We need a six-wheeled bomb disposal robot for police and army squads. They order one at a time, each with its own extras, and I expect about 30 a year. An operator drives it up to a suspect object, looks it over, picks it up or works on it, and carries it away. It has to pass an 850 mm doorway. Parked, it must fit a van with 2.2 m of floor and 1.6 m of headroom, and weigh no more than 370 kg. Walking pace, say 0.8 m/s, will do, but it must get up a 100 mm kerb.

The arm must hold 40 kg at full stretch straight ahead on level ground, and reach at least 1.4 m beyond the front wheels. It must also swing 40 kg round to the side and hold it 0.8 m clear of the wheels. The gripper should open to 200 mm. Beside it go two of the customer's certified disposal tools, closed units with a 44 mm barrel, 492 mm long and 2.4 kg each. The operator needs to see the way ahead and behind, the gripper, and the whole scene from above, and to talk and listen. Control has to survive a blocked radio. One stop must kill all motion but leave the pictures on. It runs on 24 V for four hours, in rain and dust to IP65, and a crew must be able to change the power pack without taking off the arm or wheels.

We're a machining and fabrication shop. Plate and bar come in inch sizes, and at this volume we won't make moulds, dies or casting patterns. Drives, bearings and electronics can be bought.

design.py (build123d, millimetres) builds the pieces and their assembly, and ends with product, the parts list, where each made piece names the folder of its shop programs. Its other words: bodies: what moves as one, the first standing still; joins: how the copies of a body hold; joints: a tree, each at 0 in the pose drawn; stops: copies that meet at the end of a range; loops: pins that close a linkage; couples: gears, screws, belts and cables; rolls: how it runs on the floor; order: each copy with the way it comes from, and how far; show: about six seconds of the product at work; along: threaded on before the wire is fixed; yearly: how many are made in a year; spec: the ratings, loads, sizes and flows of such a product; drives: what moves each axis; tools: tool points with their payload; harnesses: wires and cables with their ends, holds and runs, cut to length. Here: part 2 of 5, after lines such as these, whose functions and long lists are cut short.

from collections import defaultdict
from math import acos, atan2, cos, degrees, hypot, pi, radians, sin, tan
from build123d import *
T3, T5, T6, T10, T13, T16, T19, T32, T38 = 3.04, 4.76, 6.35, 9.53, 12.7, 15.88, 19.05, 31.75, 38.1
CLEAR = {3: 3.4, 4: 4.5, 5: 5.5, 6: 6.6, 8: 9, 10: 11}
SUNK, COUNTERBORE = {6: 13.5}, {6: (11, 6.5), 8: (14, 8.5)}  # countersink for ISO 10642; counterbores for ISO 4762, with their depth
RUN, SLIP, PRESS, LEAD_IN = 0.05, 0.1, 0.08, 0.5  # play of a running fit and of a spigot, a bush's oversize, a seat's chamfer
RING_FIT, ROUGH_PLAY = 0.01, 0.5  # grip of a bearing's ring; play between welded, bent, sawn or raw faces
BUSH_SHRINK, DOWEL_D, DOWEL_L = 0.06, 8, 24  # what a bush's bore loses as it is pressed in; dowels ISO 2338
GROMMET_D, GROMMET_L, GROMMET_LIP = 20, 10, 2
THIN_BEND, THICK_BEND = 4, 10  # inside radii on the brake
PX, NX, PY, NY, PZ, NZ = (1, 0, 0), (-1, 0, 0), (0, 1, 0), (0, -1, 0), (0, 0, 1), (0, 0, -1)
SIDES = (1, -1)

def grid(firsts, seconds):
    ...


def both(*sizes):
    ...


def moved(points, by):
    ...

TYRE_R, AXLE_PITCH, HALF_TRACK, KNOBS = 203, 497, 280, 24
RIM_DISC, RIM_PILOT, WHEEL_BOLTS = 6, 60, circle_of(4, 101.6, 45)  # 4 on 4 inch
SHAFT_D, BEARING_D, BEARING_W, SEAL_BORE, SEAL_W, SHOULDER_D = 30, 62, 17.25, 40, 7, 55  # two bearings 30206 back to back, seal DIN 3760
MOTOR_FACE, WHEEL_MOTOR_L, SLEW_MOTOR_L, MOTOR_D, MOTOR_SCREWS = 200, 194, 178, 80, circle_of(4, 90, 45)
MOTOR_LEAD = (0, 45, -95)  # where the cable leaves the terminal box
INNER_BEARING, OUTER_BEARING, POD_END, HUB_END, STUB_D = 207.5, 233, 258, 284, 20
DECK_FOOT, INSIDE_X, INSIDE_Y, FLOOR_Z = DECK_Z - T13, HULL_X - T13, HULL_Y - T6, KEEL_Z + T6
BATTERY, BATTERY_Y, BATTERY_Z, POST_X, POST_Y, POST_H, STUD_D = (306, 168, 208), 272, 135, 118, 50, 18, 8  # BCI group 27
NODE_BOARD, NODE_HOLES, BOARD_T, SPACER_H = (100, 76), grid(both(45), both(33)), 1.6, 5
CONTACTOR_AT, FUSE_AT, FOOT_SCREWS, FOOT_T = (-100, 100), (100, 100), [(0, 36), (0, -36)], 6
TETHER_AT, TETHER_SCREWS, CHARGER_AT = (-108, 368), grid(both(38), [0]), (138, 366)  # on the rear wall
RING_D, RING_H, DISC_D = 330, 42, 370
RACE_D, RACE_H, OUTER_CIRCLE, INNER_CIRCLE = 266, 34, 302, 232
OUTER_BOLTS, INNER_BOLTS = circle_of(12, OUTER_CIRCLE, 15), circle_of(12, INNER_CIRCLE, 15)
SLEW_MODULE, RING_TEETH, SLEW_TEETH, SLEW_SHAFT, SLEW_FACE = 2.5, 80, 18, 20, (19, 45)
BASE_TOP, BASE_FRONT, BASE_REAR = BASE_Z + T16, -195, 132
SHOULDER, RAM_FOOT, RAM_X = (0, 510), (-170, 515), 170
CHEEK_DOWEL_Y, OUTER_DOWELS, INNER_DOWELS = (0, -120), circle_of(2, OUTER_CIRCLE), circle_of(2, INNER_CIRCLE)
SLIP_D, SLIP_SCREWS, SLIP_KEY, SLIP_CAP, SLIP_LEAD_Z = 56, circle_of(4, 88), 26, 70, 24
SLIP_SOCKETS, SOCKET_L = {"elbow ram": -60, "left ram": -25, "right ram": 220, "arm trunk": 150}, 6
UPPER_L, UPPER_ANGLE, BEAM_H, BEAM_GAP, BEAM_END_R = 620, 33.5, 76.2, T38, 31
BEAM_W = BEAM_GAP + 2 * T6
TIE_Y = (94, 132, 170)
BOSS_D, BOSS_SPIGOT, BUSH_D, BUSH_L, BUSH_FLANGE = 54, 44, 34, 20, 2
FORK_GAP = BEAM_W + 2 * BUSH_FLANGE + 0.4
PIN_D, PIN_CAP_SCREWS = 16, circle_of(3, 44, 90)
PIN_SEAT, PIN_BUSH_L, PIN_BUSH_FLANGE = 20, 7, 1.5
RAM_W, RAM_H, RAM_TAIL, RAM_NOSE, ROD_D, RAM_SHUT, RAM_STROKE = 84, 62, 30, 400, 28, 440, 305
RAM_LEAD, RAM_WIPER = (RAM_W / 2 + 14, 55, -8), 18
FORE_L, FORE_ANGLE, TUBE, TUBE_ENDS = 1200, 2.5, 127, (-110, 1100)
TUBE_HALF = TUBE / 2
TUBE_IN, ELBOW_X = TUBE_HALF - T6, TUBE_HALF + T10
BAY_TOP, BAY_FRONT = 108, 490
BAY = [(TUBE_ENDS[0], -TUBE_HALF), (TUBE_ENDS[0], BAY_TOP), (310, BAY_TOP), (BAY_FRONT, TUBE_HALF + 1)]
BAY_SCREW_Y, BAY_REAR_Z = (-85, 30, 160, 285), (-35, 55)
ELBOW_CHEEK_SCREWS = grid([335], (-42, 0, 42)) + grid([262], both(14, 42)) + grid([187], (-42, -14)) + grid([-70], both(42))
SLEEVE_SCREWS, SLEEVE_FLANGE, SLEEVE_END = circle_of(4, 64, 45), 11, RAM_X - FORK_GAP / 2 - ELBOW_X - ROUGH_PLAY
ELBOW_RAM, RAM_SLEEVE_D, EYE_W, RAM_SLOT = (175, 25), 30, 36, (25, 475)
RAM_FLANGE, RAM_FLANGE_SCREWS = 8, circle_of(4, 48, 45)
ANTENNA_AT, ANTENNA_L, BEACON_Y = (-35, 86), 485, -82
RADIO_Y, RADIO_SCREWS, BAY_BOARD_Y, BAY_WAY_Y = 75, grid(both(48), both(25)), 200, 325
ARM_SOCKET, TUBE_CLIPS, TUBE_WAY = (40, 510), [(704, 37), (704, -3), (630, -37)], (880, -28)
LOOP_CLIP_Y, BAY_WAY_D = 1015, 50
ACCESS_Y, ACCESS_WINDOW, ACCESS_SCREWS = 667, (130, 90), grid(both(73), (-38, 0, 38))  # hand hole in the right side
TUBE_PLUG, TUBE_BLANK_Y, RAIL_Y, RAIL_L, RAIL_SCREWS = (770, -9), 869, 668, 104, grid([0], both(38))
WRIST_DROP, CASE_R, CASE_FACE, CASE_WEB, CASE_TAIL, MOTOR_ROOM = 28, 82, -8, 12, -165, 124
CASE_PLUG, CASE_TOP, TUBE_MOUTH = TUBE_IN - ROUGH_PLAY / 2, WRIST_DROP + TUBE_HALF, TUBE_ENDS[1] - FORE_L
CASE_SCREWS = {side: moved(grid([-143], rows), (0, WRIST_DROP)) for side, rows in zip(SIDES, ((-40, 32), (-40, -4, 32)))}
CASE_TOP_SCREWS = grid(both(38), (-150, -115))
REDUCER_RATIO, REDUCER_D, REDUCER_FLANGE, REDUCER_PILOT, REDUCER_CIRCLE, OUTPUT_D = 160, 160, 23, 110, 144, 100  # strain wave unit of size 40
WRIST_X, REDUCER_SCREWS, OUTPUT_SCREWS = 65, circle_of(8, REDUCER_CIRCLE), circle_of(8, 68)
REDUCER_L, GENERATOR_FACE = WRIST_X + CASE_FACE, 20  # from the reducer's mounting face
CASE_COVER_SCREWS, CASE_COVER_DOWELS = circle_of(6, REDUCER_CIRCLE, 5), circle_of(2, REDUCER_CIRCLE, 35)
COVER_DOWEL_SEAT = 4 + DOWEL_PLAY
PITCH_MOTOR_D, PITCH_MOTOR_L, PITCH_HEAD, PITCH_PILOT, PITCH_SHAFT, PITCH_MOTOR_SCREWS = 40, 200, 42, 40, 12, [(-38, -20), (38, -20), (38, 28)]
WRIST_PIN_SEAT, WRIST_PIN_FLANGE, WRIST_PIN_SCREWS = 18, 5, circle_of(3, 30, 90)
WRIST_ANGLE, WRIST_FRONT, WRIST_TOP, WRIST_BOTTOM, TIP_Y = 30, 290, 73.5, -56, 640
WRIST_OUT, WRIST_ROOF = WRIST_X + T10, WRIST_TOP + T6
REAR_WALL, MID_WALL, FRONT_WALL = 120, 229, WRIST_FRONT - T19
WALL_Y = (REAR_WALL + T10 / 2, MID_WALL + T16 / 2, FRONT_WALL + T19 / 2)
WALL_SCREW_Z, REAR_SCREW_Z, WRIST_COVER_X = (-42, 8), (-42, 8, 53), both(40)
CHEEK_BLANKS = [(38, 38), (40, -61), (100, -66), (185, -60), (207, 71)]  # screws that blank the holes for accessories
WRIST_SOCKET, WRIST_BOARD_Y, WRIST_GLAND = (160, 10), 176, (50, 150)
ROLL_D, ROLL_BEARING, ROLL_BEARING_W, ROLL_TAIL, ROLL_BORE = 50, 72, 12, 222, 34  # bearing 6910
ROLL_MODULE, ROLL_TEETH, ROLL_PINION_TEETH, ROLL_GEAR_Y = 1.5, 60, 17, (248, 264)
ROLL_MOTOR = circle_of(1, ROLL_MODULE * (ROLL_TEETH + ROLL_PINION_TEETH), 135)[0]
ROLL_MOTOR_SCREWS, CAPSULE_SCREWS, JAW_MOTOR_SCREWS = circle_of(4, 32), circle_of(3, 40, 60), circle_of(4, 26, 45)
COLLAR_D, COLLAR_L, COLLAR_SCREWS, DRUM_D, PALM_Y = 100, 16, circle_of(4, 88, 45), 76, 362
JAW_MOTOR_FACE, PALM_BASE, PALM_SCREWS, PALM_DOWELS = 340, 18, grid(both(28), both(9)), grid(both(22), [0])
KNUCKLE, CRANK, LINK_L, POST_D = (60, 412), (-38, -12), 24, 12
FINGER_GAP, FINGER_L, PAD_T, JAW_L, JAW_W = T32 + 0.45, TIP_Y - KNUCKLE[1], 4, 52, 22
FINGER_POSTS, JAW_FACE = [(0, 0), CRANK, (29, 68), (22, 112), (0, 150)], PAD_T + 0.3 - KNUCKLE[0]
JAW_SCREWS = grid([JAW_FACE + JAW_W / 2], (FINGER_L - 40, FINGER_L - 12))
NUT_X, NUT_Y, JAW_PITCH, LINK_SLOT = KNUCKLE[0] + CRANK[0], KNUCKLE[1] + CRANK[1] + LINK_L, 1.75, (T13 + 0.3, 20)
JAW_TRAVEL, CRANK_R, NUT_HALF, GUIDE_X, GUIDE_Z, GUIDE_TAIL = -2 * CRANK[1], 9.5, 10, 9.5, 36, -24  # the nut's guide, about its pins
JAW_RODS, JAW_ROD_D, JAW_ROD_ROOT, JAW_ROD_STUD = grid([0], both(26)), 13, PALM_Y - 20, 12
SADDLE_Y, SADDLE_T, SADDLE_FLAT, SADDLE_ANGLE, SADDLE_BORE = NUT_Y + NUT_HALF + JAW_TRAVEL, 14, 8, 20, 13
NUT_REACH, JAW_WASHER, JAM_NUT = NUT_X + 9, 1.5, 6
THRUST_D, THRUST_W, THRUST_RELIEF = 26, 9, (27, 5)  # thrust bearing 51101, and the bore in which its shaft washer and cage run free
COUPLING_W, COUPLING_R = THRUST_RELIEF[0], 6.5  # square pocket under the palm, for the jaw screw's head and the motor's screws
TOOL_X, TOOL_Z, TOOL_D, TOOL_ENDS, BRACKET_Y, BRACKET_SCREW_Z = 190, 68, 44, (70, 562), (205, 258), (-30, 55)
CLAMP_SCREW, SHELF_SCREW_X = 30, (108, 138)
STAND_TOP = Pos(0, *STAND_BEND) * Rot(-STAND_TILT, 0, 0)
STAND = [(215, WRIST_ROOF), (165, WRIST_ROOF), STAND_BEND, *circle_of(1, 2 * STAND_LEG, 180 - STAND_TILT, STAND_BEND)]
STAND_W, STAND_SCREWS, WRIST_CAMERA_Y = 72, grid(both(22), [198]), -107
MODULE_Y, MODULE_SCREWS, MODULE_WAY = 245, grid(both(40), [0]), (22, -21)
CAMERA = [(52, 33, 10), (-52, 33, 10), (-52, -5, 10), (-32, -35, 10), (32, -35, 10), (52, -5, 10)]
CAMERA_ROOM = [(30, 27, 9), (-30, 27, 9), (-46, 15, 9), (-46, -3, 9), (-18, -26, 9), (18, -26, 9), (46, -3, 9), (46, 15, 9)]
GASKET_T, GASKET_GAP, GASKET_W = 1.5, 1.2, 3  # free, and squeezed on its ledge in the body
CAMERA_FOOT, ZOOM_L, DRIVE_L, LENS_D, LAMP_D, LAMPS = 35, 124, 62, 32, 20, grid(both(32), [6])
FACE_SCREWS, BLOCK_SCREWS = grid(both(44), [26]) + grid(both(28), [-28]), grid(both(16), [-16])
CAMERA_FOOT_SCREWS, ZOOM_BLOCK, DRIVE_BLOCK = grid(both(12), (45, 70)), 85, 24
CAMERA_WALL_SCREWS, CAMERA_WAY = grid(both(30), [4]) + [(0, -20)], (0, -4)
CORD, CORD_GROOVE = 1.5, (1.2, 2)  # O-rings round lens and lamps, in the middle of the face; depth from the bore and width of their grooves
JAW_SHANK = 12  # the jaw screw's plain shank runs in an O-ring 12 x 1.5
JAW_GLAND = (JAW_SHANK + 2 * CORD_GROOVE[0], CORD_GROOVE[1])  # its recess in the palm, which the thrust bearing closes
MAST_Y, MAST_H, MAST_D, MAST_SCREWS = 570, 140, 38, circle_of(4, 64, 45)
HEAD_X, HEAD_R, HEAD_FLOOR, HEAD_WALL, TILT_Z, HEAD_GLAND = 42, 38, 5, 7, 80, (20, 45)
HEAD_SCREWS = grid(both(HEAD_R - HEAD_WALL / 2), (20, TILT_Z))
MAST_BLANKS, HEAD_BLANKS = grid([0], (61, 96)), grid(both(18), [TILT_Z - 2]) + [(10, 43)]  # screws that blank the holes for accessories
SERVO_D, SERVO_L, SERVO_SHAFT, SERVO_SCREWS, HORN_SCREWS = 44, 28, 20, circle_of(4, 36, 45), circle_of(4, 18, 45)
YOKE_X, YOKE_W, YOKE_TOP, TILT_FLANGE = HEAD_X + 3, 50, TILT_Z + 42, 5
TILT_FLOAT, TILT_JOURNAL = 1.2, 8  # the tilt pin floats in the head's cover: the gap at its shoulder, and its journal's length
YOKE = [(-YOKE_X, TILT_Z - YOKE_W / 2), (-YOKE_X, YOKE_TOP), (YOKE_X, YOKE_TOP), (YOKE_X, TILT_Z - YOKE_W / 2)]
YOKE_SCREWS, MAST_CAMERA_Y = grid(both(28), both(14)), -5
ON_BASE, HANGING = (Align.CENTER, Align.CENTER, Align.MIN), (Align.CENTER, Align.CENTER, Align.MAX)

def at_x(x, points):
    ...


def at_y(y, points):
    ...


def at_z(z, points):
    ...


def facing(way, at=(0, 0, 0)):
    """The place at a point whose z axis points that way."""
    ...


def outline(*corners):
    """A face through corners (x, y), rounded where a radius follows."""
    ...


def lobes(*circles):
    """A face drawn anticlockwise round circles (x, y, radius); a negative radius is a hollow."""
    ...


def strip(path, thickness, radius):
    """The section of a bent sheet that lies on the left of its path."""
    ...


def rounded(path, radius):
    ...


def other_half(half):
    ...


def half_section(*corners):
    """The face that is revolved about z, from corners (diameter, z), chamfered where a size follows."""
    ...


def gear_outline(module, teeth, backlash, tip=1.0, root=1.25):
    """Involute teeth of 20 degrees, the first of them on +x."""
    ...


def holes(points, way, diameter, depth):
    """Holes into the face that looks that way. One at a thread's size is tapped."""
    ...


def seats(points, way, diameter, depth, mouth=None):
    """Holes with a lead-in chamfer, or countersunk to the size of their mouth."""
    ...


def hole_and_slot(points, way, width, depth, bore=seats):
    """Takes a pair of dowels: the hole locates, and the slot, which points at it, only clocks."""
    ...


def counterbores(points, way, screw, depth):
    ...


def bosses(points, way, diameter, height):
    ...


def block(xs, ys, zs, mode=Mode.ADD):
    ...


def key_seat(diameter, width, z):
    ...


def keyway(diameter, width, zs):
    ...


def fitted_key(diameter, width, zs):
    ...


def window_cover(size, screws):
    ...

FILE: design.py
def make_tie_plate():  # makes one link of the two beams
    with BuildPart() as plate:
        with BuildSketch():
            with Locations((0, TIE_Y[1])):
                RectangleRounded(2 * RAM_X + BEAM_GAP, 104, 6)
        extrude(amount=T6)
        holes(at_z(T6, grid(both(RAM_X), TIE_Y)), PZ, CLEAR[8], T6)
    return plate.part


def make_pivot_boss():
    spigot, inner, outer = BOSS_SPIGOT - RUN, BEAM_GAP / 2, BEAM_W / 2
    with BuildPart() as boss:
        revolve(half_section((BUSH_D, -outer, 0.5), (spigot, -outer, 0.5), (spigot, -inner), (BOSS_D, -inner),
                             (BOSS_D, inner), (spigot, inner), (spigot, outer, 0.5), (BUSH_D, outer, 0.5)), Axis.Z)
    return boss.part


def make_elbow_shaft():
    end = RAM_X + FORK_GAP / 2
    with BuildPart() as shaft:
        revolve(half_section((0, -end), (SHAFT_D - RUN, -end, 1), (SHAFT_D - RUN, end, 1), (0, end)), Axis.Z)
        for side in SIDES:
            holes([(0, 0, side * end)], (0, 0, side), 10, 22)
    return shaft.part


def make_elbow_cap():
    with BuildPart() as cap:
        revolve(half_section((CLEAR[10], 0), (48, 0), (48, 6, 2), (CLEAR[10], 6)), Axis.Z)
    return cap.part


# ---------------------------------------------------------------- forearm

def make_forearm_tube():
    with BuildPart() as tube:
        with BuildSketch(Plane.XZ.offset(-TUBE_ENDS[1])):
            RectangleRounded(TUBE, TUBE, T6)
            Rectangle(2 * TUBE_IN, 2 * TUBE_IN, mode=Mode.SUBTRACT)
        extrude(amount=TUBE_ENDS[1] - TUBE_ENDS[0])
        with BuildSketch(Plane.XY.offset(-TUBE_HALF)):
            with Locations((0, sum(RAM_SLOT) / 2)):
                RectangleRounded(RAM_W + 8, RAM_SLOT[1] - RAM_SLOT[0], 12)
        extrude(amount=T6, mode=Mode.SUBTRACT)
        holes([(0, BAY_WAY_Y, TUBE_HALF)], PZ, BAY_WAY_D, T6)
        with BuildSketch(Plane.YZ.offset(TUBE_IN)):
            with Locations(TUBE_WAY):
                SlotOverall(80, 28)  # the wrist's cable comes out here
            with Locations((ACCESS_Y, 0)):
                RectangleRounded(*ACCESS_WINDOW, 20)
        extrude(amount=T6, mode=Mode.SUBTRACT)
        for side in SIDES:
            x, way = side * TUBE_HALF, (side, 0, 0)
            holes([(x, 0, 0)], way, BOSS_SPIGOT, T6)
            holes(at_x(x, [ELBOW_RAM]), way, RAM_SLEEVE_D, T6)
            holes(at_x(x, ELBOW_CHEEK_SCREWS), way, 6, T6)
            holes(at_x(x, moved(CASE_SCREWS[side], (FORE_L, -WRIST_DROP))), way, CLEAR[8], T6)
        holes(at_z(-TUBE_HALF, moved(CASE_TOP_SCREWS, (0, FORE_L))), NZ, CLEAR[8], T6)
        holes(at_x(-TUBE_HALF, TUBE_CLIPS), NX, CLEAR[6], T6)
        holes(at_x(-TUBE_HALF, [TUBE_PLUG]), NX, GROMMET_D, T6)
        holes(at_x(TUBE_HALF, moved(ACCESS_SCREWS, (ACCESS_Y, 0))), PX, 5, T6)
        holes([(0, TUBE_BLANK_Y, -TUBE_HALF)], NZ, 5, T6)
        holes([(TUBE_HALF, LOOP_CLIP_Y, TUBE_WAY[1] + CLIP_REACH)], PX, 5, T6)
        holes([(0, MAST_Y, TUBE_HALF)], PZ, 28, T6)
        holes(at_z(TUBE_HALF, moved(MAST_SCREWS, (0, MAST_Y)) + moved(RAIL_SCREWS, (0, RAIL_Y))), PZ, 6, T6)
        holes(at_z(TUBE_HALF, [ARM_SOCKET]), PZ, 16, T6)
        holes(at_z(TUBE_HALF, moved(NODE_HOLES, (0, BAY_BOARD_Y)) + moved(RADIO_SCREWS, (0, RADIO_Y))), PZ, 3, T6)
    return tube.part


def make_access_cover():
    return window_cover((162, 106), ACCESS_SCREWS)


def make_accessory_bar():
    with BuildPart() as bar:
        block(both(T38 / 2), both(RAIL_L / 2), both(T13 / 2))
        holes(at_z(T13 / 2, RAIL_SCREWS), PZ, CLEAR[6], T13)
        holes(at_z(T13 / 2, grid([0], both(15))), PZ, 8, T13)
    return bar.part


def make_elbow_cheek():
    with BuildPart() as cheek:
        with BuildSketch(Plane.YZ):
            add(outline(*rounded(BAY, THIN_BEND), (BAY_FRONT, -TUBE_HALF, 10)))
        extrude(amount=T10)
        holes([(T10, 0, 0)], PX, BOSS_SPIGOT, T10)
        holes(at_x(T10, [ELBOW_RAM]), PX, RAM_SLEEVE_D, T10)
        holes(at_x(T10, ELBOW_CHEEK_SCREWS), PX, CLEAR[6], T10)
        holes(at_x(T10, SLEEVE_SCREWS + moved(RAM_FLANGE_SCREWS, ELBOW_RAM)), PX, 6, T10)
        holes(at_x(T10, [ANTENNA_AT]), PX, 12.3, T10)
        holes(at_z(BAY_TOP, grid([T10 / 2], BAY_SCREW_Y)), PZ, 5, 11)
        holes(at_y(TUBE_ENDS[0], grid([T10 / 2], BAY_REAR_Z)), NY, 5, 11)
    return cheek.part


def make_bay_lid():
    edge = both(ELBOW_X - T10 / 2)
    with BuildPart() as lid:
        with BuildSketch(Plane.YZ):
            add(strip(BAY, T3, THIN_BEND))
        extrude(amount=ELBOW_X + 1, both=True)
        holes(at_z(BAY_TOP + T3, grid(edge, BAY_SCREW_Y)), PZ, CLEAR[5], T3)
        holes(at_y(TUBE_ENDS[0] - T3, grid(edge, BAY_REAR_Z)), NY, CLEAR[5], T3)
        holes([(0, BEACON_Y, BAY_TOP + T3)], PZ, 12.3, T3)
    return lid.part


def make_elbow_sleeve():
    foot = -T10 - T6
    with BuildPart() as sleeve:
        revolve(half_section((SHAFT_D, foot, 0.5), (BOSS_SPIGOT - RUN, foot, 1), (BOSS_SPIGOT - RUN, 0), (80, 0), (80, SLEEVE_FLANGE, 1),
                             (50, SLEEVE_FLANGE), (50, SLEEVE_END, 1), (SHAFT_D, SLEEVE_END, 0.5)), Axis.Z)
        holes(at_z(SLEEVE_FLANGE, SLEEVE_SCREWS), PZ, CLEAR[6], SLEEVE_FLANGE)
        holes([(0, 25, 45)], PY, 6, 12)
    return sleeve.part


def make_ram_sleeve():  # its screwed flange takes the bending off the actuator's pin
    foot = EYE_W / 2 + ROUGH_PLAY - ELBOW_X
    with BuildPart() as sleeve:
        revolve(half_section((PIN_D, foot, 0.5), (RAM_SLEEVE_D - RUN, foot, 1), (RAM_SLEEVE_D - RUN, 0),
                             (62, 0), (62, RAM_FLANGE, 1), (PIN_D, RAM_FLANGE, 0.5)), Axis.Z)
        holes(at_z(RAM_FLANGE, RAM_FLANGE_SCREWS), PZ, CLEAR[6], RAM_FLANGE)
    return sleeve.part


def pitch_case_outline(tail=CASE_TAIL):
    floor, roof = WRIST_DROP - TUBE_IN, WRIST_DROP + TUBE_IN - ROUGH_PLAY
    return lobes((tail, floor, 0), (-88, floor - 10, -10), (0, 0, CASE_R), (CASE_R - 25, CASE_TOP - 25, 25),
                 (-45, CASE_TOP - 30, 30), (-75, roof + 30, -30), (tail, roof, 0))


def motor_channel():
    return outline(*[(y, WRIST_DROP + side * (PITCH_MOTOR_D / 2 + 2.5), 10) for y, side in ((CASE_TAIL - 14, -1), (-20, -1), (-20, 1), (CASE_TAIL - 14, 1))])


def make_pitch_case():
    """The reducer stands on its left face; the motor lies in its right, and reaches back into the tube."""
    with BuildPart() as case:
        with BuildSketch(Plane.YZ):
            add(pitch_case_outline())
        extrude(amount=CASE_PLUG, both=True)
        block((CASE_FACE, -TUBE), (TUBE_MOUTH, TUBE), both(TUBE), Mode.SUBTRACT)
        with BuildSketch(Plane.YZ.offset(CASE_WEB)):
            Circle(MOTOR_ROOM / 2)
            add(motor_channel())
        extrude(amount=CASE_PLUG, mode=Mode.SUBTRACT)
        seats([(CASE_FACE, 0, 0)], NX, REDUCER_PILOT, 5.5)
        holes([(CASE_FACE, 0, 0)], NX, PITCH_PILOT, CASE_WEB - CASE_FACE)
        holes(at_x(CASE_FACE, REDUCER_SCREWS), NX, 8, 14)
        holes(at_x(CASE_WEB, PITCH_MOTOR_SCREWS), PX, 6, 11)
        holes(at_x(CASE_PLUG, CASE_COVER_SCREWS), PX, 6, 12)
        holes(at_x(CASE_PLUG, CASE_COVER_DOWELS), PX, 4, 11)
        for side in SIDES:
            holes(at_x(side * CASE_PLUG, CASE_SCREWS[side]), (side, 0, 0), 8, 16)
        holes(at_z(WRIST_DROP - TUBE_IN, CASE_TOP_SCREWS), NZ, 8, 16)
    return case.part


def make_pitch_cover():  # carries the wrist's second bearing
    with BuildPart() as cover:
        with BuildSketch(Plane.YZ):
            add(pitch_case_outline(TUBE_MOUTH + ROUGH_PLAY))
        extrude(amount=T6)
        seats([(T6, 0, 0)], PX, PIN_SEAT, T6)
        seats(at_x(T6, CASE_COVER_SCREWS), PX, CLEAR[6], T6, mouth=SUNK[6])
        hole_and_slot(at_x(T6, CASE_COVER_DOWELS), PX, COVER_DOWEL_SEAT, T6, bore=holes)
    return cover.part


def make_wrist_pin():
    tip, seat = CASE_PLUG - WRIST_OUT, WRIST_PIN_SEAT - RUN
    with BuildPart() as pin:
        revolve(half_section((0, tip), (PIN_D - RUN, tip, 1), (PIN_D - RUN, -9), (seat, -9, 0.5), (seat, 0),
                             (42, 0), (42, WRIST_PIN_FLANGE, 1), (0, WRIST_PIN_FLANGE)), Axis.Z)
        holes(at_z(WRIST_PIN_FLANGE, WRIST_PIN_SCREWS), PZ, CLEAR[5], WRIST_PIN_FLANGE)
    return pin.part


# ---------------------------------------------------------------- wrist and claw

def wrist_side():
    with BuildPart() as cheek:
        with BuildSketch(Plane.YZ):
            add(outline((WRIST_FRONT, WRIST_BOTTOM - T5, 8), (WRIST_FRONT, WRIST_ROOF, 8), (85, WRIST_ROOF, 80), (-25, 125, 35),
                        (-112, -20, 60), (-58, -102, 50), (130, -74, 200)))
        extrude(amount=T10)
        holes(at_x(T10, grid(WALL_Y[:1], REAR_SCREW_Z)), PX, CLEAR[5], T10)
        holes(at_x(T10, grid(WALL_Y[1:], WALL_SCREW_Z)), PX, CLEAR[8], T10)
    return cheek.part


def make_wrist_cheek():
    blank = wrist_side()
    with BuildPart() as cheek:
        add(blank)
        holes(at_x(T10, OUTPUT_SCREWS), PX, 10.2, T10)
        holes(at_x(T10, CHEEK_BLANKS), PX, 5, T10)
    return cheek.part


def make_tool_cheek():
    blank = wrist_side()
    with BuildPart() as cheek:
        add(blank)
        seats([(T10, 0, 0)], PX, WRIST_PIN_SEAT, T10)
        holes(at_x(T10, WRIST_PIN_SCREWS), PX, 5, T10)
        holes(at_x(T10, grid(BRACKET_Y, BRACKET_SCREW_Z)), PX, CLEAR[8], T10)
        holes(at_x(T10, [WRIST_SOCKET]), PX, 16, T10)
    return cheek.part


def wrist_wall(thickness, thread, rows=WALL_SCREW_Z, covers=True):
    with BuildPart() as wall:
        block(both(WRIST_X), (0, thickness), (WRIST_BOTTOM, WRIST_TOP))
        for side, z in zip(SIDES, (WRIST_TOP, WRIST_BOTTOM)):
            holes(at_x(side * WRIST_X, grid([thickness / 2], rows)), (side, 0, 0), thread, 13)
            if covers:
                holes(at_z(z, grid(WRIST_COVER_X, [thickness / 2])), (0, 0, side), 5, 9)
    return wall.part


def make_rear_wall():
    return wrist_wall(T10, 5, REAR_SCREW_Z)


def make_middle_wall():
    blank = wrist_wall(T16, 8, covers=False)
    with BuildPart() as wall:
        add(blank)
        seats([(0, 0, 0)], NY, ROLL_BEARING, ROLL_BEARING_W)
        holes([(0, 0, 0)], NY, 66, T16)
        seats(at_y(0, [ROLL_MOTOR]), NY, 22, T16)
        holes(at_y(0, moved(ROLL_MOTOR_SCREWS, ROLL_MOTOR)), NY, CLEAR[4], T16)
    return wall.part


def make_front_wall():
    blank = wrist_wall(T19, 8)
    with BuildPart() as wall:
        add(blank)
        seats([(0, T19, 0)], PY, ROLL_BEARING, ROLL_BEARING_W)
        holes([(0, T19, 0)], PY, 66, T19)
        holes(at_y(T19, COLLAR_SCREWS), PY, 4, 11)
    return wall.part


def make_wrist_floor():
    with BuildPart() as floor:
        block(both(WRIST_X - 0.3), (REAR_WALL, WRIST_FRONT), (0, T5))
        holes(at_z(T5, grid(WRIST_COVER_X, WALL_Y[::2])), PZ, CLEAR[5], T5)
        holes(at_z(T5, moved(NODE_HOLES, (0, WRIST_BOARD_Y))), PZ, 3, T5)
    return floor.part


def make_wrist_roof():
    with BuildPart() as roof:
        block(both(WRIST_X - 0.3), (REAR_WALL, WRIST_FRONT), (0, T6))
        holes(at_z(T6, grid(WRIST_COVER_X, WALL_Y[::2])), PZ, CLEAR[5], T6)
        holes(at_z(T6, STAND_SCREWS + moved(MODULE_SCREWS, (0, MODULE_Y))), PZ, 5, T6)
        holes(at_z(T6, [WRIST_GLAND]), PZ, 12, T6)  # gland M12 x 1.5
        holes(at_z(T6, moved([MODULE_WAY], (0, MODULE_Y))), PZ, 9, T6)
    return roof.part


def make_roll_collar():
    with BuildPart() as collar:
        revolve(half_section((66, 0), (COLLAR_D, 0), (COLLAR_D, COLLAR_L, 2), (DRUM_D + 0.6, COLLAR_L, 0.5), (DRUM_D + 0.6, 3), (66, 3)), Axis.Z)
        holes(at_z(COLLAR_L, COLLAR_SCREWS), PZ, CLEAR[4], COLLAR_L)
    return collar.part


ROLL_KEY = sum(ROLL_GEAR_Y) / 2


def make_roll_shaft():
    clip, drum, wall = MID_WALL - 2.15, WRIST_FRONT + 4, JAW_MOTOR_FACE + 5  # circlip groove to DIN 471
    with BuildPart() as shaft:
        revolve(half_section((ROLL_BORE, ROLL_TAIL, 0.5), (ROLL_D, ROLL_TAIL, 1), (ROLL_D, clip), (47, clip), (47, MID_WALL), (ROLL_D, MID_WALL),
                             (ROLL_D, WRIST_FRONT), (56, WRIST_FRONT), (56, drum), (DRUM_D, drum, 0.5), (DRUM_D, PALM_Y, 2),
                             (16, PALM_Y), (16, JAW_MOTOR_FACE), (ROLL_BORE, JAW_MOTOR_FACE)), Axis.Z)
        with BuildSketch(Plane.XY.offset(wall)):
            RectangleRounded(COUPLING_W, COUPLING_W, COUPLING_R)
        extrude(amount=PALM_Y - wall, mode=Mode.SUBTRACT)
        key_seat(ROLL_D, 8, ROLL_KEY)
        holes(at_z(ROLL_TAIL, CAPSULE_SCREWS), NZ, 3, 7)
        holes(at_z(wall, JAW_MOTOR_SCREWS), PZ, CLEAR[3], 5)
        holes(at_z(PALM_Y, PALM_SCREWS), PZ, 6, 14)
        holes(at_z(PALM_Y, PALM_DOWELS), PZ, 4, 10)
        seats(at_z(PALM_Y, JAW_RODS), PZ, JAW_ROD_D, PALM_Y - JAW_ROD_ROOT)
        holes(at_z(JAW_ROD_ROOT, JAW_RODS), PZ, 8, JAW_ROD_STUD + 2)
    return shaft.part


def make_roll_gear():
    ends = (MID_WALL + ROLL_BEARING_W, WRIST_FRONT - ROLL_BEARING_W)
    with BuildPart() as gear:
        with BuildSketch(Plane.XY.offset(ROLL_GEAR_Y[0])):
            add(gear_outline(ROLL_MODULE, ROLL_TEETH, 0.1))
        extrude(amount=ROLL_GEAR_Y[1] - ROLL_GEAR_Y[0])
        bosses([(0, 0, ends[0])], PZ, 60, ends[1] - ends[0])
        seats([(0, 0, ends[1])], PZ, ROLL_D + SLIP, ends[1] - ends[0])
        keyway(ROLL_D, 8, ends)
    return gear.part


def make_roll_pinion():
    width = ROLL_GEAR_Y[1] - ROLL_GEAR_Y[0]
    with BuildPart() as pinion:
        with BuildSketch():
            add(gear_outline(ROLL_MODULE, ROLL_PINION_TEETH, 0.1))
        extrude(amount=width)
        bosses([(0, 0, width)], PZ, 20, 6)
        seats([(0, 0, 0)], NZ, 10, width + 6)
        keyway(10, 3, (0, width + 6))
        holes([(-10, 0, width + 3)], NX, 3, 6)
    return pinion.part


def make_palm():
    x, y = KNUCKLE[0], KNUCKLE[1] - PALM_Y
    half = [(DRUM_D / 2, 6, 6), (x, y, 16), (x - 25, PALM_BASE + 9, -9)]
    with BuildPart() as palm:
        with BuildSketch():
            add(lobes(*half, *[(-a, b, r) for a, b, r in half[::-1]]))
        extrude(amount=T32 / 2, both=True)
        seats(at_z(T32 / 2, grid(both(x), [y])), PZ, POST_D, T32)
        holes([(0, 0, 0)], NY, THRUST_D, THRUST_W)
        holes([(0, 0, 0)], NY, *THRUST_RELIEF)
        holes([(0, THRUST_W, 0)], NY, *JAW_GLAND)
        holes([(0, 0, 0)], NY, 12.2, PALM_BASE)
        holes(at_y(0, PALM_SCREWS), NY, CLEAR[6], PALM_BASE)
        holes(at_y(0, PALM_DOWELS), NY, 4.1, PALM_BASE)
    return palm.part


JAW_SCREW_END, JAW_THREAD_FROM = SADDLE_Y - PALM_Y + 6, PALM_BASE + 1


def make_jaw_screw():
    """Its head pulls on a ball bearing to close the jaws; two locked nuts push on a bronze washer to open them."""
    with BuildPart() as screw:
        revolve(half_section((0, -16), (18, -16, 0.5), (18, 0), (JAW_SHANK, 0), (JAW_SHANK, JAW_SCREW_END, 1.5), (0, JAW_SCREW_END)), Axis.Z)
        holes([(0, 0, -16)], NZ, 8, 13)
        keyway(8, 3, (-16, -6))
    return screw.part


def make_jaw_rod():  # two of them guide the nut, and keep a load on one finger off the screw
    d, tip = JAW_ROD_D - RUN, JAW_ROD_ROOT - JAW_ROD_STUD
    with BuildPart() as rod:
        revolve(half_section((0, tip), (8, tip, 1), (8, JAW_ROD_ROOT), (d, JAW_ROD_ROOT, 0.5), (d, SADDLE_Y, 0.5), (0, SADDLE_Y)), Axis.Z)
        revolve(half_section((6.2, JAW_ROD_ROOT - 2), (9, JAW_ROD_ROOT - 2), (9, JAW_ROD_ROOT), (6.2, JAW_ROD_ROOT)), Axis.Z, mode=Mode.SUBTRACT)  # relief of M8
        holes([(0, 0, SADDLE_Y)], PZ, 6, 14)
    return rod.part


def jaw_nut_outline():
    quarter = [(NUT_REACH, DOWEL_L / 2, 2), (GUIDE_X, DOWEL_L / 2, 5.5), (GUIDE_X, GUIDE_Z, 8)]
    half = quarter + [(-x, z, r) for x, z, r in quarter[::-1]]
    return Plane.XZ.offset(-NUT_HALF) * outline(*half, *other_half(half))


def make_jaw_nut():
    length = NUT_HALF - GUIDE_TAIL
    with BuildPart() as nut:
        extrude(jaw_nut_outline(), length, NY)
        for side in SIDES:
            block((side * GUIDE_X, side * NUT_REACH), (GUIDE_TAIL, -NUT_HALF), both(GUIDE_Z), Mode.SUBTRACT)
            block((side * (NUT_REACH - LINK_SLOT[1]), side * NUT_REACH), both(NUT_HALF), both(LINK_SLOT[0] / 2), Mode.SUBTRACT)
        holes(at_z(DOWEL_L / 2, grid(both(NUT_X), [0])), PZ, DOWEL_D, DOWEL_L)
        holes([(0, NUT_HALF, 0)], PY, 12, length)
        seats(at_y(GUIDE_TAIL, JAW_RODS), NY, JAW_ROD_D, length)
    return nut.part


def make_saddle():  # a still, padded vee over the screw's tip; it ties the rods and stops the nut
    edge = DRUM_D / 2
    half = [(edge, 0, 2), (edge, SADDLE_T + (edge - SADDLE_FLAT) * tan(radians(SADDLE_ANGLE)), 0.5), (SADDLE_FLAT, SADDLE_T, 9)]
    with BuildPart() as saddle:
        with BuildSketch():
            add(outline(*half, *[(-x, y, r) for x, y, r in half[::-1]]))
        extrude(amount=GUIDE_Z, both=True)
        counterbores(at_y(SADDLE_T, JAW_RODS), PY, 6, SADDLE_T)
        holes([(0, 0, 0)], NY, SADDLE_BORE, 7)
    return saddle.part


def make_jaw_link():
    with BuildPart() as link:
        with BuildSketch():
            add(lobes((0, 0, CRANK_R), (0, LINK_L, 9)))
        extrude(amount=T13 / 2, both=True)
        seats([(0, 0, T13 / 2)], PZ, POST_D, T13)
        seats([(0, LINK_L, T13 / 2)], PZ, 8.1, T13)
    return link.part


def make_finger_plate():
    with BuildPart() as plate:
        with BuildSketch():
            add(lobes((*CRANK, CRANK_R), (0, 0, 17), (-50, 85, 95), (JAW_FACE + JAW_W - 4, FINGER_L - 6, 6), (JAW_FACE + 2, FINGER_L - 2, 2),
                      (JAW_FACE + 6, FINGER_L - JAW_L, 6), (-60, 85, -72), (-22, 24, -14)))
        extrude(amount=T6)
        holes(at_z(T6, FINGER_POSTS + JAW_SCREWS), PZ, 6.1, T6)
    return plate.part


def make_finger_post():
    end = FINGER_GAP / 2
    with BuildPart() as post:
        revolve(half_section((0, -end), (POST_D - RUN, -end, 0.3), (POST_D - RUN, end, 0.3), (0, end)), Axis.Z)
        for side in SIDES:
            holes([(0, 0, side * end)], (0, 0, side), 6, 11.5)
    return post.part

def make_jaw():
    with BuildPart() as jaw:
        with BuildSketch():
            add(outline((JAW_FACE, FINGER_L - JAW_L, 1), (JAW_FACE + JAW_W, FINGER_L - JAW_L, 3), (JAW_FACE + JAW_W, FINGER_L - 4, 5),
                        (JAW_FACE + 8, FINGER_L + 12, 2), (JAW_FACE, FINGER_L + 12, 1)))
        extrude(amount=FINGER_GAP / 2, both=True)
        for side in SIDES:
            holes(at_z(side * FINGER_GAP / 2, JAW_SCREWS), (0, 0, side), 6, 11.5)
    return jaw.part


def make_jaw_pad():
    with BuildPart() as pad:
        with BuildSketch():
            RectangleRounded(JAW_L + 8, 30, 3)
        extrude(amount=PAD_T)
    return pad.part


def make_tool_bracket():
    reach = TOOL_Z + CLAMP_SCREW + 8
    with BuildPart() as bracket:
        with BuildSketch(Plane.XZ):
            add(outline((WRIST_OUT, -45), (TOOL_X - 32, -reach, 10), (TOOL_X - 0.5, -reach), (TOOL_X - 0.5, reach), (TOOL_X - 30, reach, 8),
                        (TOOL_X - 36, WRIST_ROOF, 9), (WRIST_OUT, WRIST_ROOF)))
            with Locations(*grid([TOOL_X], both(TOOL_Z))):
                Circle(TOOL_D / 2, mode=Mode.SUBTRACT)
            with Locations((135, 5)):
                RectangleRounded(56, 72, 14, mode=Mode.SUBTRACT)
        extrude(amount=T19 / 2, both=True)
        holes(at_x(WRIST_OUT, grid([0], BRACKET_SCREW_Z)), NX, 8, 18)
        holes([(TOOL_X - 0.5, 0, z + dz) for z, dz in grid(both(TOOL_Z), both(CLAMP_SCREW))], PX, 6, 13)
        holes(at_z(WRIST_ROOF, grid(SHELF_SCREW_X, [0])), PZ, 5, 12)
    return bracket.part


def make_tool_clamp():
    half = [(0.5, CLAMP_SCREW + 8), (19, CLAMP_SCREW + 8, 2), (19, CLAMP_SCREW - 9, 6), (29, 10, 12)]
    with BuildPart() as clamp:
        with BuildSketch(Plane.XZ):
            add(outline(*half, *[(c[0], -c[1], *c[2:]) for c in half[::-1]]))
            Circle(TOOL_D / 2, mode=Mode.SUBTRACT)
        extrude(amount=T19 / 2, both=True)
        holes(at_x(19, grid([0], both(CLAMP_SCREW))), PX, CLEAR[6], 19)
    return clamp.part


def make_tool_shelf():
    with BuildPart() as shelf:
        with BuildSketch():
            add(outline((WRIST_OUT + 1, 180, 6), (148, 150, 6), (148, 325, 25), (WRIST_OUT + 1, 395, 8)))
        extrude(amount=T6)
        holes(at_z(T6, grid(SHELF_SCREW_X, BRACKET_Y)), PZ, CLEAR[5], T6)
    return shelf.part


# ---------------------------------------------------------------- cameras and mast

def camera_body(length, floor):
    with BuildPart() as body:
        with BuildSketch(Plane.XZ):
            add(outline(*CAMERA))
        extrude(amount=-length)
        with BuildSketch(Plane.XZ.offset(-length)):
            add(outline(*CAMERA_ROOM))
        extrude(amount=length - floor, mode=Mode.SUBTRACT)
        for mouth in [length] if floor else [0, length]:
            with BuildSketch(Plane.XZ.offset(-mouth)):  # the gasket's ledge
                add(outline(*CAMERA_ROOM))
                offset(amount=GASKET_W)
            extrude(amount=GASKET_GAP, both=True, mode=Mode.SUBTRACT)
        holes(at_y(length, FACE_SCREWS), PY, 4, 13)
    return body.part


def make_zoom_body():
    blank = camera_body(ZOOM_L, 0)
    with BuildPart() as body:
        add(blank)
        holes(at_y(0, FACE_SCREWS), NY, 4, 13)
        holes(at_z(-CAMERA_FOOT, CAMERA_FOOT_SCREWS), NZ, 5, 10)
    return body.part


def make_drive_body():
    blank = camera_body(DRIVE_L, GROMMET_L)
    with BuildPart() as body:
        add(blank)
        holes(at_y(0, CAMERA_WALL_SCREWS), NY, 6, 10)
        holes(at_y(0, [CAMERA_WAY]), NY, GROMMET_D, GROMMET_L)
    return body.part


def camera_plate():
    with BuildPart() as plate:
        with BuildSketch(Plane.XZ):
            add(outline(*CAMERA))
        extrude(amount=-T6)
        holes(at_y(0, FACE_SCREWS), NY, CLEAR[4], T6)
    return plate.part


def make_camera_gasket():
    with BuildPart() as gasket:
        with BuildSketch(Plane.XZ):
            add(outline(*CAMERA_ROOM))
            offset(amount=GASKET_W - SLIP)
            add(outline(*CAMERA_ROOM), mode=Mode.SUBTRACT)
        extrude(amount=-GASKET_T)
    return gasket.part


def make_camera_face():
    blank = camera_plate()
    with BuildPart() as face:
        add(blank)
        seats([(0, 0, 0)], NY, LENS_D, T6)
        seats(at_y(0, LAMPS), NY, LAMP_D, T6)
        holes(at_y(0, BLOCK_SCREWS), NY, CLEAR[3], T6)
    return face.part


def make_camera_back():
    blank = camera_plate()
    with BuildPart() as back:
        add(blank)
        holes(at_y(0, [CAMERA_WAY]), NY, 12, T6)  # gland M12 x 1.5
    return back.part


def make_camera_stand():
    with BuildPart() as stand:
        with BuildSketch(Plane.YZ):
            add(strip(STAND[::-1], T6, THICK_BEND))
        extrude(amount=STAND_W / 2, both=True)
        holes(at_z(WRIST_ROOF, STAND_SCREWS), NZ, CLEAR[5], T6)
        with Locations(STAND_TOP):
            holes(at_z(0, moved(CAMERA_FOOT_SCREWS, (0, WRIST_CAMERA_Y))), NZ, CLEAR[5], T6)
    return stand.part


def make_mast():
    with BuildPart() as mast:
        revolve(half_section((SERVO_SHAFT, -4, 1), (28 - SLIP, -4, 0.5), (28 - SLIP, 0), (80, 0), (80, 9, 1), (MAST_D + 8, 9), (MAST_D, 17),
                             (MAST_D, MAST_H, 1), (SERVO_SHAFT, MAST_H, 0.5)), Axis.Z)
        holes(at_z(9, MAST_SCREWS), PZ, CLEAR[6], 9)
        holes([(MAST_D / 2, 0, MAST_H - 12)], PX, 6, 11)
        holes(at_x(-MAST_D / 2, MAST_BLANKS), NX, 5, 11)
    return mast.part


def head_outline(inset):
    r, foot = HEAD_R - inset, 8.5 if inset else 6
    return outline((r, HEAD_FLOOR + inset, foot), (r, TILT_Z + r, r), (-r, TILT_Z + r, r), (-r, HEAD_FLOOR + inset, foot))


def make_head_case():
    with BuildPart() as case:
        with BuildSketch(Plane.YZ.offset(-HEAD_X)):
            add(head_outline(0))
        extrude(amount=2 * HEAD_X - T6)
        with BuildSketch(Plane.YZ.offset(HEAD_WALL - HEAD_X)):
            add(head_outline(HEAD_WALL))
        extrude(amount=2 * HEAD_X, mode=Mode.SUBTRACT)
        holes([(0, 0, HEAD_FLOOR)], NZ, 25, HEAD_WALL)
        holes(at_z(HEAD_FLOOR, SERVO_SCREWS), NZ, CLEAR[3], HEAD_WALL)
        holes([(-HEAD_X, 0, TILT_Z)], NX, 25, HEAD_WALL)
        holes(at_x(-HEAD_X, moved(SERVO_SCREWS, (0, TILT_Z))), NX, CLEAR[3], HEAD_WALL)
        holes(at_x(HEAD_X - T6, HEAD_SCREWS), PX, 3, 8)
        holes(at_y(HEAD_R, HEAD_BLANKS), PY, 5, HEAD_WALL + 1)
        holes(at_y(-HEAD_R, [HEAD_GLAND]), NY, 12, HEAD_WALL)  # gland M12 x 1.5
    return case.part


def make_head_cover():
    with BuildPart() as cover:
        with BuildSketch(Plane.YZ):
            add(head_outline(0))
        extrude(amount=T6)
        holes(at_x(T6, HEAD_SCREWS), PX, CLEAR[3], T6)
        holes([(T6, 0, TILT_Z)], PX, 8, T6)
    return cover.part


def make_yoke():
    with BuildPart() as yoke:
        with BuildSketch(Plane.XZ):
            add(strip(YOKE, T3, THIN_BEND))
        extrude(amount=YOKE_W / 2, both=True)
        fillet(yoke.edges().filter_by(Axis.X).group_by(Axis.Z)[0], 20)
        holes(at_x(-YOKE_X, moved(HORN_SCREWS, (0, TILT_Z))), PX, CLEAR[3], T3)
        holes(at_x(YOKE_X, moved(HORN_SCREWS, (0, TILT_Z))), NX, 3, T3)
        holes([(YOKE_X, 0, TILT_Z)], NX, 10.2, T3)
        holes(at_z(YOKE_TOP, YOKE_SCREWS), NZ, CLEAR[4], T3)
    return yoke.part


def make_tilt_pin():
    step = HEAD_X + TILT_FLOAT - YOKE_X - T3
    with BuildPart() as pin:
        revolve(half_section((0, step - TILT_JOURNAL), (8 - RUN, step - TILT_JOURNAL, 0.5), (8 - RUN, step), (10, step), (10, 0), (25, 0),
                             (25, TILT_FLANGE, 0.5), (0, TILT_FLANGE)), Axis.Z)
        holes(at_z(TILT_FLANGE, HORN_SCREWS), PZ, CLEAR[3], TILT_FLANGE)
    return pin.part


def make_camera_shelf():
    with BuildPart() as shelf:
        with BuildSketch():
            with Locations((0, 50 - YOKE_W / 2)):
                RectangleRounded(2 * (YOKE_X + T3), 100, 8)
        extrude(amount=T6)
        holes(at_z(T6, YOKE_SCREWS), PZ, 4, T6)
        holes(at_z(T6, moved(CAMERA_FOOT_SCREWS, (0, MAST_CAMERA_Y))), PZ, CLEAR[5], T6)
    return shelf.part


# ---------------------------------------------------------------- bought units

def turned(*corners):
    with BuildPart() as piece:
        revolve(half_section(*corners), Axis.Z)
    return piece.part


def make_ring(bore, outside, width):
    return turned((bore, 0), (outside, 0), (outside, width), (bore, width))


def make_race(seat, track, width, faces=None):
    """One ring of a bearing; balls or rollers are a ridge on the inner ring. A tapered bearing's rings are narrower than the whole."""
    near, far = faces or (0, width)
    return turned((seat, near), (track, near), (track, 0.3 * width), (track + 0.4 * width, width / 2), (track, 0.7 * width), (track, far), (seat, far))


def make_tyre():
    outside = [(146, 50, 38), (117, 76, 0), (116.5, 70, 0), (101.6, 70, 0)]
    inside = [(101.6, 61, 0), (117, 63, 0), (146, 50, -31)]
    crown = [(190, -13), (TYRE_R, -11), (TYRE_R, 11), (190, 13)]
    flank = [(190, 18), (TYRE_R - 1, 20), (TYRE_R - 6, 44), (184, 45)]
    edge = [(183, 50), (TYRE_R - 9, 53), (TYRE_R - 17, 72), (170, 87), (158, 89), (157, 83), (166, 78), (176, 67)]
    rows = ((crown, 0), (flank, 0.5), (other_half(flank), 0.5), (edge, 0), (other_half(edge), 0))
    knobs = [Rot(0, 0, 360 / KNOBS * (k + stagger) - 4.5) * Solid.revolve(Plane.XZ * outline(*section), 9, Axis.Z)
             for section, stagger in rows for k in range(KNOBS)]
    with BuildPart() as tyre:
        with BuildSketch(Plane.XZ):
            add(lobes(*other_half(outside), (34, 0, 160), *outside, *inside, (34, 0, -153), *other_half(inside)))
        revolve(axis=Axis.Z)
        add(knobs, clean=False)
    return tyre.part


def make_rim():
    outside = [(86, 16), (88, 42), (101.6, 50), (101.6, 70), (112, 70), (116, 74), (114, 77)]
    inside = [(110, 74), (98.6, 73, 4), (98.6, 52, 3), (85, 44, 6), (83, 18, 8)]
    with BuildPart() as rim:
        with BuildSketch(Plane.XZ):
            add(outline(*outside, *inside, (68, 0, 6), (RIM_PILOT / 2, 0), (RIM_PILOT / 2, -RIM_DISC), (72, -RIM_DISC, 6), *other_half(inside), *other_half(outside)))
        revolve(axis=Axis.Z)
        holes(at_z(0, WHEEL_BOLTS), PZ, CLEAR[10], RIM_DISC)
        with Locations(Pos(0, 85, 32) * Rot(50, 0, 0)):
            Cylinder(4, 28, align=ON_BASE)  # valve
    return rim.part


def gearmotor_case(length):
    """Flange, planetary gearbox, motor, brake and driver; the face lies on z = 0."""
    with BuildPart() as case:
        revolve(half_section((0, -length), (MOTOR_D, -length, 3), (MOTOR_D, 36 - length), (MOTOR_D - 4, 36 - length), (MOTOR_D - 4, -78), (MOTOR_D, -78),
                             (MOTOR_D, -12), (104, -12), (104, 0, 1), (BEARING_D - RUN, 0), (BEARING_D - RUN, 3, 0.5), (35.1, 3),
                             (35.1, -27.9), (40.1, -27.9), (40.1, -32.1), (0, -32.1)), Axis.Z)
        block(both(9), (30, MOTOR_LEAD[1] + 6), (MOTOR_LEAD[2], MOTOR_LEAD[2] + 12))
        holes(at_z(0, MOTOR_SCREWS), PZ, 6, 12)
    return case.part


def make_wheel_motor():
    case, brake = gearmotor_case(WHEEL_MOTOR_L), 8 - WHEEL_MOTOR_L
    with BuildPart() as motor:
        add(case)
        block(both(4), (30, 52), (brake + 16, brake + 24))  # the brake's release lever
        block(both(4), (47, 52), (brake - 6, brake + 24))
    return motor.part


def make_wheel_output():
    with BuildPart() as output:
        revolve(half_section((0, -32), (40, -32), (40, -28), (35, -28), (35, 3), (0, 3)), Axis.Z)
        seats([(0, 0, 3)], PZ, STUB_D, 32)
        keyway(STUB_D, 6, (-29, 3))
    return output.part


def make_keyed_output(hub, inside, shoulder, shaft, length, key, key_ends):
    with BuildPart() as output:
        revolve(half_section((0, -inside), (hub + 5, -inside), (hub + 5, 4 - inside), (hub, 4 - inside), (hub, shoulder),
                             (shaft - 0.02, shoulder), (shaft - 0.02, length, 0.5), (0, length)), Axis.Z)
        fitted_key(shaft, key, key_ends)
    return output.part


def make_small_motor(diameter, length, pilot, hub, screws=(), thread=0):
    gearbox = -0.42 * length
    with BuildPart() as case:
        revolve(half_section((0, -length), (diameter - 2, -length, 1.5), (diameter - 2, gearbox), (diameter, gearbox), (diameter, 0, 0.5),
                             (pilot - RUN, 0), (pilot - RUN, 2, 0.3), (hub + 0.1, 2), (hub + 0.1, -7.9), (hub + 5.1, -7.9),
                             (hub + 5.1, -12.1), (0, -12.1)), Axis.Z)
        if screws:
            holes(at_z(0, screws), PZ, thread, 10)
    return case.part


def make_pitch_motor():
    """A right-angle head on a flange, with its face on z = 0; motor, brake and driver lie along -x."""
    with BuildPart() as case:
        with BuildSketch():
            add(outline((-45, -28, 7), (45, -28, 7), (45, 36, 7), (-45, 36, 7)))
        extrude(amount=8)
        with BuildSketch():
            add(outline((-30, -28, 12), (30, -28, 12), (30, 50, 6), (-30, 50, 2)))
        extrude(amount=PITCH_HEAD)
        bosses([(0, WRIST_DROP, PITCH_HEAD / 2)], NX, PITCH_MOTOR_D, PITCH_MOTOR_L)
        bosses([(0, 0, 0)], NZ, PITCH_PILOT - RUN, 2)
        revolve(half_section((0, -2), (18.1, -2), (18.1, 7.9), (23.1, 7.9), (23.1, 12.1), (0, 12.1)), Axis.Z, mode=Mode.SUBTRACT)
        holes(at_z(8, PITCH_MOTOR_SCREWS), PZ, CLEAR[6], 8)
    return case.part


def roller_track(d):
    """The crossed rollers between the reducer's case and its output, as a ridge."""
    return [(d, REDUCER_L - 11), (d + 12, REDUCER_L - 17), (d, REDUCER_L - 23)]


def make_reducer_case():
    bore, pilot = OUTPUT_D + SLIP, REDUCER_PILOT - RUN
    with BuildPart() as case:
        revolve(half_section((bore, -5), (pilot, -5, 0.5), (pilot, 0), (REDUCER_D, 0), (REDUCER_D, REDUCER_FLANGE, 1), (127, REDUCER_FLANGE),
                             (127, REDUCER_L - 3, 1), (bore, REDUCER_L - 3), *roller_track(bore)), Axis.Z)
        holes(at_z(REDUCER_FLANGE, REDUCER_SCREWS), PZ, CLEAR[8], REDUCER_FLANGE)
    return case.part


def make_reducer_output():
    with BuildPart() as output:
        revolve(half_section((0, REDUCER_L), (OUTPUT_D, REDUCER_L, 1), *roller_track(OUTPUT_D), (OUTPUT_D, 2), (OUTPUT_D - 4, 2),
                             (OUTPUT_D - 4, REDUCER_L - 20), (0, REDUCER_L - 20)), Axis.Z)
        holes(at_z(REDUCER_L, OUTPUT_SCREWS), PZ, 10, 17)
    return output.part


GENERATOR_HUB, GENERATOR_END = CASE_FACE - CASE_WEB + 5, GENERATOR_FACE - 6
PITCH_SHAFT_L = CASE_WEB - CASE_FACE + GENERATOR_END


def make_wave_generator():
    cam = OUTPUT_D - 4 - SLIP
    with BuildPart() as generator:
        revolve(half_section((PITCH_SHAFT, GENERATOR_HUB, 0.5), (32, GENERATOR_HUB), (32, 4), (cam, 4), (cam, GENERATOR_FACE, 1),
                             (CLEAR[5], GENERATOR_FACE), (CLEAR[5], GENERATOR_END), (PITCH_SHAFT, GENERATOR_END)), Axis.Z)
        keyway(PITCH_SHAFT, 4, (GENERATOR_HUB, GENERATOR_END))
    return generator.part


def make_pitch_output():
    shaft = make_keyed_output(18, 12, 3, PITCH_SHAFT, PITCH_SHAFT_L, 4, (7, PITCH_SHAFT_L - 7))
    with BuildPart() as output:
        add(shaft)
        holes([(0, 0, PITCH_SHAFT_L)], PZ, 5, 12)
    return output.part


def make_outer_race():
    with BuildPart() as race:
        revolve(half_section((RACE_D + 0.1, 0), (RING_D, 0), (RING_D, RACE_H, 1), (RACE_D + 0.1, RACE_H), (RACE_D + 0.1, 27),
                             (RACE_D + 12.1, 21), (RACE_D + 0.1, 15)), Axis.Z)
        holes(at_z(RACE_H, OUTER_BOLTS), PZ, CLEAR[10], RACE_H)
        holes(at_z(RACE_H, OUTER_BOLTS), PZ, 18, 11)
        seats(at_z(0, OUTER_DOWELS), NZ, DOWEL_D, 16)
    return race.part


def make_inner_race():
    foot = RING_H - RACE_H
    with BuildPart() as race:
        revolve(half_section((0, foot), (RACE_D, foot), (RACE_D, 15), (RACE_D + 12, 21), (RACE_D, 27), (RACE_D, RING_H), (0, RING_H)), Axis.Z)
        with BuildSketch():
            add(gear_outline(SLEW_MODULE, RING_TEETH, -0.2, tip=1.25, root=0.8))
        extrude(amount=RING_H, mode=Mode.SUBTRACT)
        holes(at_z(RING_H, INNER_BOLTS), PZ, 10, 22)
        seats(at_z(RING_H, INNER_DOWELS), PZ, DOWEL_D, 16)
    return race.part


SLIP_FOOT = DECK_FOOT - BASE_TOP


def make_slip_housing():
    with BuildPart() as housing:
        revolve(half_section((0, 0), (44.1, 0), (44.1, -6.2), (36.1, -6.2), (36.1, -60), (SLIP_D, -60, 1), (SLIP_D, 0),
                             (102, 0), (102, 5, 1), (SLIP_CAP, 5), (SLIP_CAP, 38, 4), (0, 38)), Axis.Z)
        holes(at_z(5, SLIP_SCREWS), PZ, CLEAR[5], 5)
        with Locations(*[Rot(0, 0, turn) for turn in SLIP_SOCKETS.values()]):
            bosses([(0, 0, SLIP_LEAD_Z)], PX, 14, SLIP_CAP / 2 + SOCKET_L)
    return housing.part


def make_slip_shaft():
    with BuildPart() as shaft:
        with BuildSketch(Plane.XY.offset(SLIP_FOOT)):
            RectangleRounded(SLIP_KEY, SLIP_KEY, 5)
        extrude(amount=20)
        bosses([(0, 0, -0.1)], NZ, 36, 62)
        bosses([(0, 0, -0.1)], NZ, 44, 6)
    return shaft.part


def make_ram_case():
    """Screw and motor lie side by side in one fluted profile; y runs from the foot pin along the rod."""
    with BuildPart() as case:
        with BuildSketch(Plane.XZ.offset(-RAM_TAIL)):
            RectangleRounded(RAM_W - 3, RAM_H - 3, 13)
            with Locations(*grid((-20, 0, 20), both(RAM_H / 2)), *grid(both(RAM_W / 2), both(9))):
                Circle(4.5, mode=Mode.SUBTRACT)
        extrude(amount=RAM_TAIL - RAM_NOSE)
        for start, length in ((RAM_TAIL, 48), (RAM_NOSE - 16, 16)):
            with BuildSketch(Plane.XZ.offset(-start)):
                RectangleRounded(RAM_W, RAM_H, 14)
            extrude(amount=-length)
        with BuildSketch(Plane.YZ):
            add(lobes((0, 0, 17), (RAM_TAIL, -22, 0), (RAM_TAIL, 22, 0)))
        extrude(amount=FORK_GAP / 2 - 0.3, both=True)
        bosses([RAM_LEAD], NX, 16, 15)
        with Locations(facing(PY, (0, RAM_NOSE, 0))):
            Cone(ROD_D / 2 + 4.5, ROD_D / 2 + 1.5, RAM_WIPER, align=ON_BASE)
        for y, way in ((RAM_TAIL, NY), (RAM_NOSE, PY)):
            holes(at_y(y, grid(both(34), both(18))), way, 8, 3)
        holes([(RAM_W / 2, 0, 0)], PX, PIN_D, RAM_W)
        holes([(0, RAM_NOSE + RAM_WIPER, 0)], PY, ROD_D + 0.1, RAM_NOSE + RAM_WIPER - RAM_TAIL - 5)
    return case.part


def make_ram_rod():
    with BuildPart() as rod:
        bosses([(0, -10, 0)], NY, ROD_D, RAM_SHUT - RAM_TAIL - 15)
        bosses([(-EYE_W / 2, 0, 0)], PX, 36, EYE_W)
        holes([(EYE_W / 2, 0, 0)], PX, PIN_D, EYE_W)
    return rod.part


def make_battery():
    with BuildPart() as battery:
        with BuildSketch():
            RectangleRounded(*BATTERY[:2], 12)
        extrude(amount=BATTERY[2])
        posts = grid(both(POST_X), [POST_Y])
        bosses(at_z(BATTERY[2], posts), PZ, 18, POST_H)
        bosses(at_z(BATTERY[2], posts), PZ, STUD_D, POST_H + 14)
        for y in both(34):  # carrying straps
            block(both(70), (y - 10, y + 10), (BATTERY[2], BATTERY[2] + 11))
            block(both(64), (y - 10, y + 10), (BATTERY[2], BATTERY[2] + 8), Mode.SUBTRACT)
    return battery.part


def make_power_unit(width, height):
    """Contactor or fuse block: a body on two feet, with two M8 studs on top."""
    with BuildPart() as unit:
        with BuildSketch():
            RectangleRounded(22, 86, 6)
        extrude(amount=FOOT_T)
        with BuildSketch():
            RectangleRounded(width, 56, 10)
        extrude(amount=height)
        bosses(at_z(height, grid([0], both(16))), PZ, STUD_D, 14)
        holes(at_z(FOOT_T, FOOT_SCREWS), PZ, CLEAR[5], FOOT_T)
    return unit.part


def make_isolator():
    with BuildPart() as switch:
        revolve(half_section((0, -28), (50, -28, 2), (50, 0), (22, 0), (22, 16), (14, 16), (14, 22), (0, 22)), Axis.Z)
        block(both(3), both(10), (20, 36))
        bosses(at_z(-28, grid(both(14), [0])), NZ, STUD_D, 13)
    return switch.part


def sealed_barrel(bore):
    """The corners of a barrel that stands in a camera's face, as far as the groove of its O-ring."""
    d, floor, near, far = bore - SLIP, bore - 2 * CORD_GROOVE[0], (T6 - CORD_GROOVE[1]) / 2, (T6 + CORD_GROOVE[1]) / 2
    return [(0, 0), (d, 0), (d, near), (floor, near), (floor, far), (d, far)]


def make_camera_block(length):
    barrel = turned(*sealed_barrel(LENS_D), (LENS_D - SLIP, T6 + 2), (0, T6 + 2))
    with BuildPart() as camera:
        block(both(20), (-length, 0), both(20))
        with BuildSketch(Plane.XZ):
            with Locations((0, LAMPS[0][1])):
                SlotOverall(2 * LAMPS[0][0] + LAMP_D + 4, LAMP_D + 4)
        extrude(amount=6)
        with Locations(facing(PY)):
            add(barrel)
        holes([(0, T6 + 2, 0)], PY, LENS_D - 8, 4)
        holes(at_y(0, BLOCK_SCREWS), PY, 3, 8)
    return camera.part


def make_lamp():
    return turned(*sealed_barrel(LAMP_D), (LAMP_D - SLIP, T6, 0.5), (15, T6), (5, 2), (0, 2))


SERVO_COLLAR = [(0, -12), (SERVO_SHAFT + 5, -12), (SERVO_SHAFT + 5, -8), (SERVO_SHAFT, -8), (SERVO_SHAFT, 2.1), (24, 2.1)]


def make_pan_output():
    with BuildPart() as output:
        revolve(half_section(*SERVO_COLLAR, (24, HEAD_FLOOR + HEAD_WALL),
                             (SERVO_SHAFT - RUN, HEAD_FLOOR + HEAD_WALL), (SERVO_SHAFT - RUN, 38, 1), (0, 38)), Axis.Z)
        block((9, 12), both(8), (17, 31), Mode.SUBTRACT)  # flat for the set screw
    return output.part


HORN_FACE = HEAD_WALL + YOKE_X - HEAD_X


def make_tilt_output():
    with BuildPart() as output:
        revolve(half_section(*SERVO_COLLAR, (24, HORN_FACE, 0.3), (0, HORN_FACE)), Axis.Z)
        holes(at_z(HORN_FACE, HORN_SCREWS), PZ, 3, 7)
    return output.part


def make_capsule():
    with BuildPart() as capsule:
        revolve(half_section((10.1, -2.5), (48, -2.5), (48, 0), (22, 0), (22, 22), (0, 22), (0, 15.1), (14.1, 15.1), (14.1, 11.9), (10.1, 11.9)), Axis.Z)
        holes(at_z(0, CAPSULE_SCREWS), PZ, CLEAR[3], 2.5)
    return capsule.part


def make_flanged_box(size, screws, hole, flange, bush=None):
    with BuildPart() as box:
        with BuildSketch():
            RectangleRounded(2 * screws[0][0] + 12, size[1], 4)
        extrude(amount=flange)
        with BuildSketch():
            RectangleRounded(*size[:2], 4)
        extrude(amount=size[2])
        holes(at_z(flange, screws), PZ, hole, flange)
        if bush:
            bosses([(*bush, 0)], NZ, 8.6, T6 + 1)
    return box.part


def make_tether_modem():
    box = make_flanged_box((62, 44, 24), TETHER_SCREWS, CLEAR[5], FOOT_T)
    with BuildPart() as modem:
        add(box)
        bosses([(0, 0, 24)], PZ, 22, 16)  # the fibre's socket, under its cap
    return modem.part
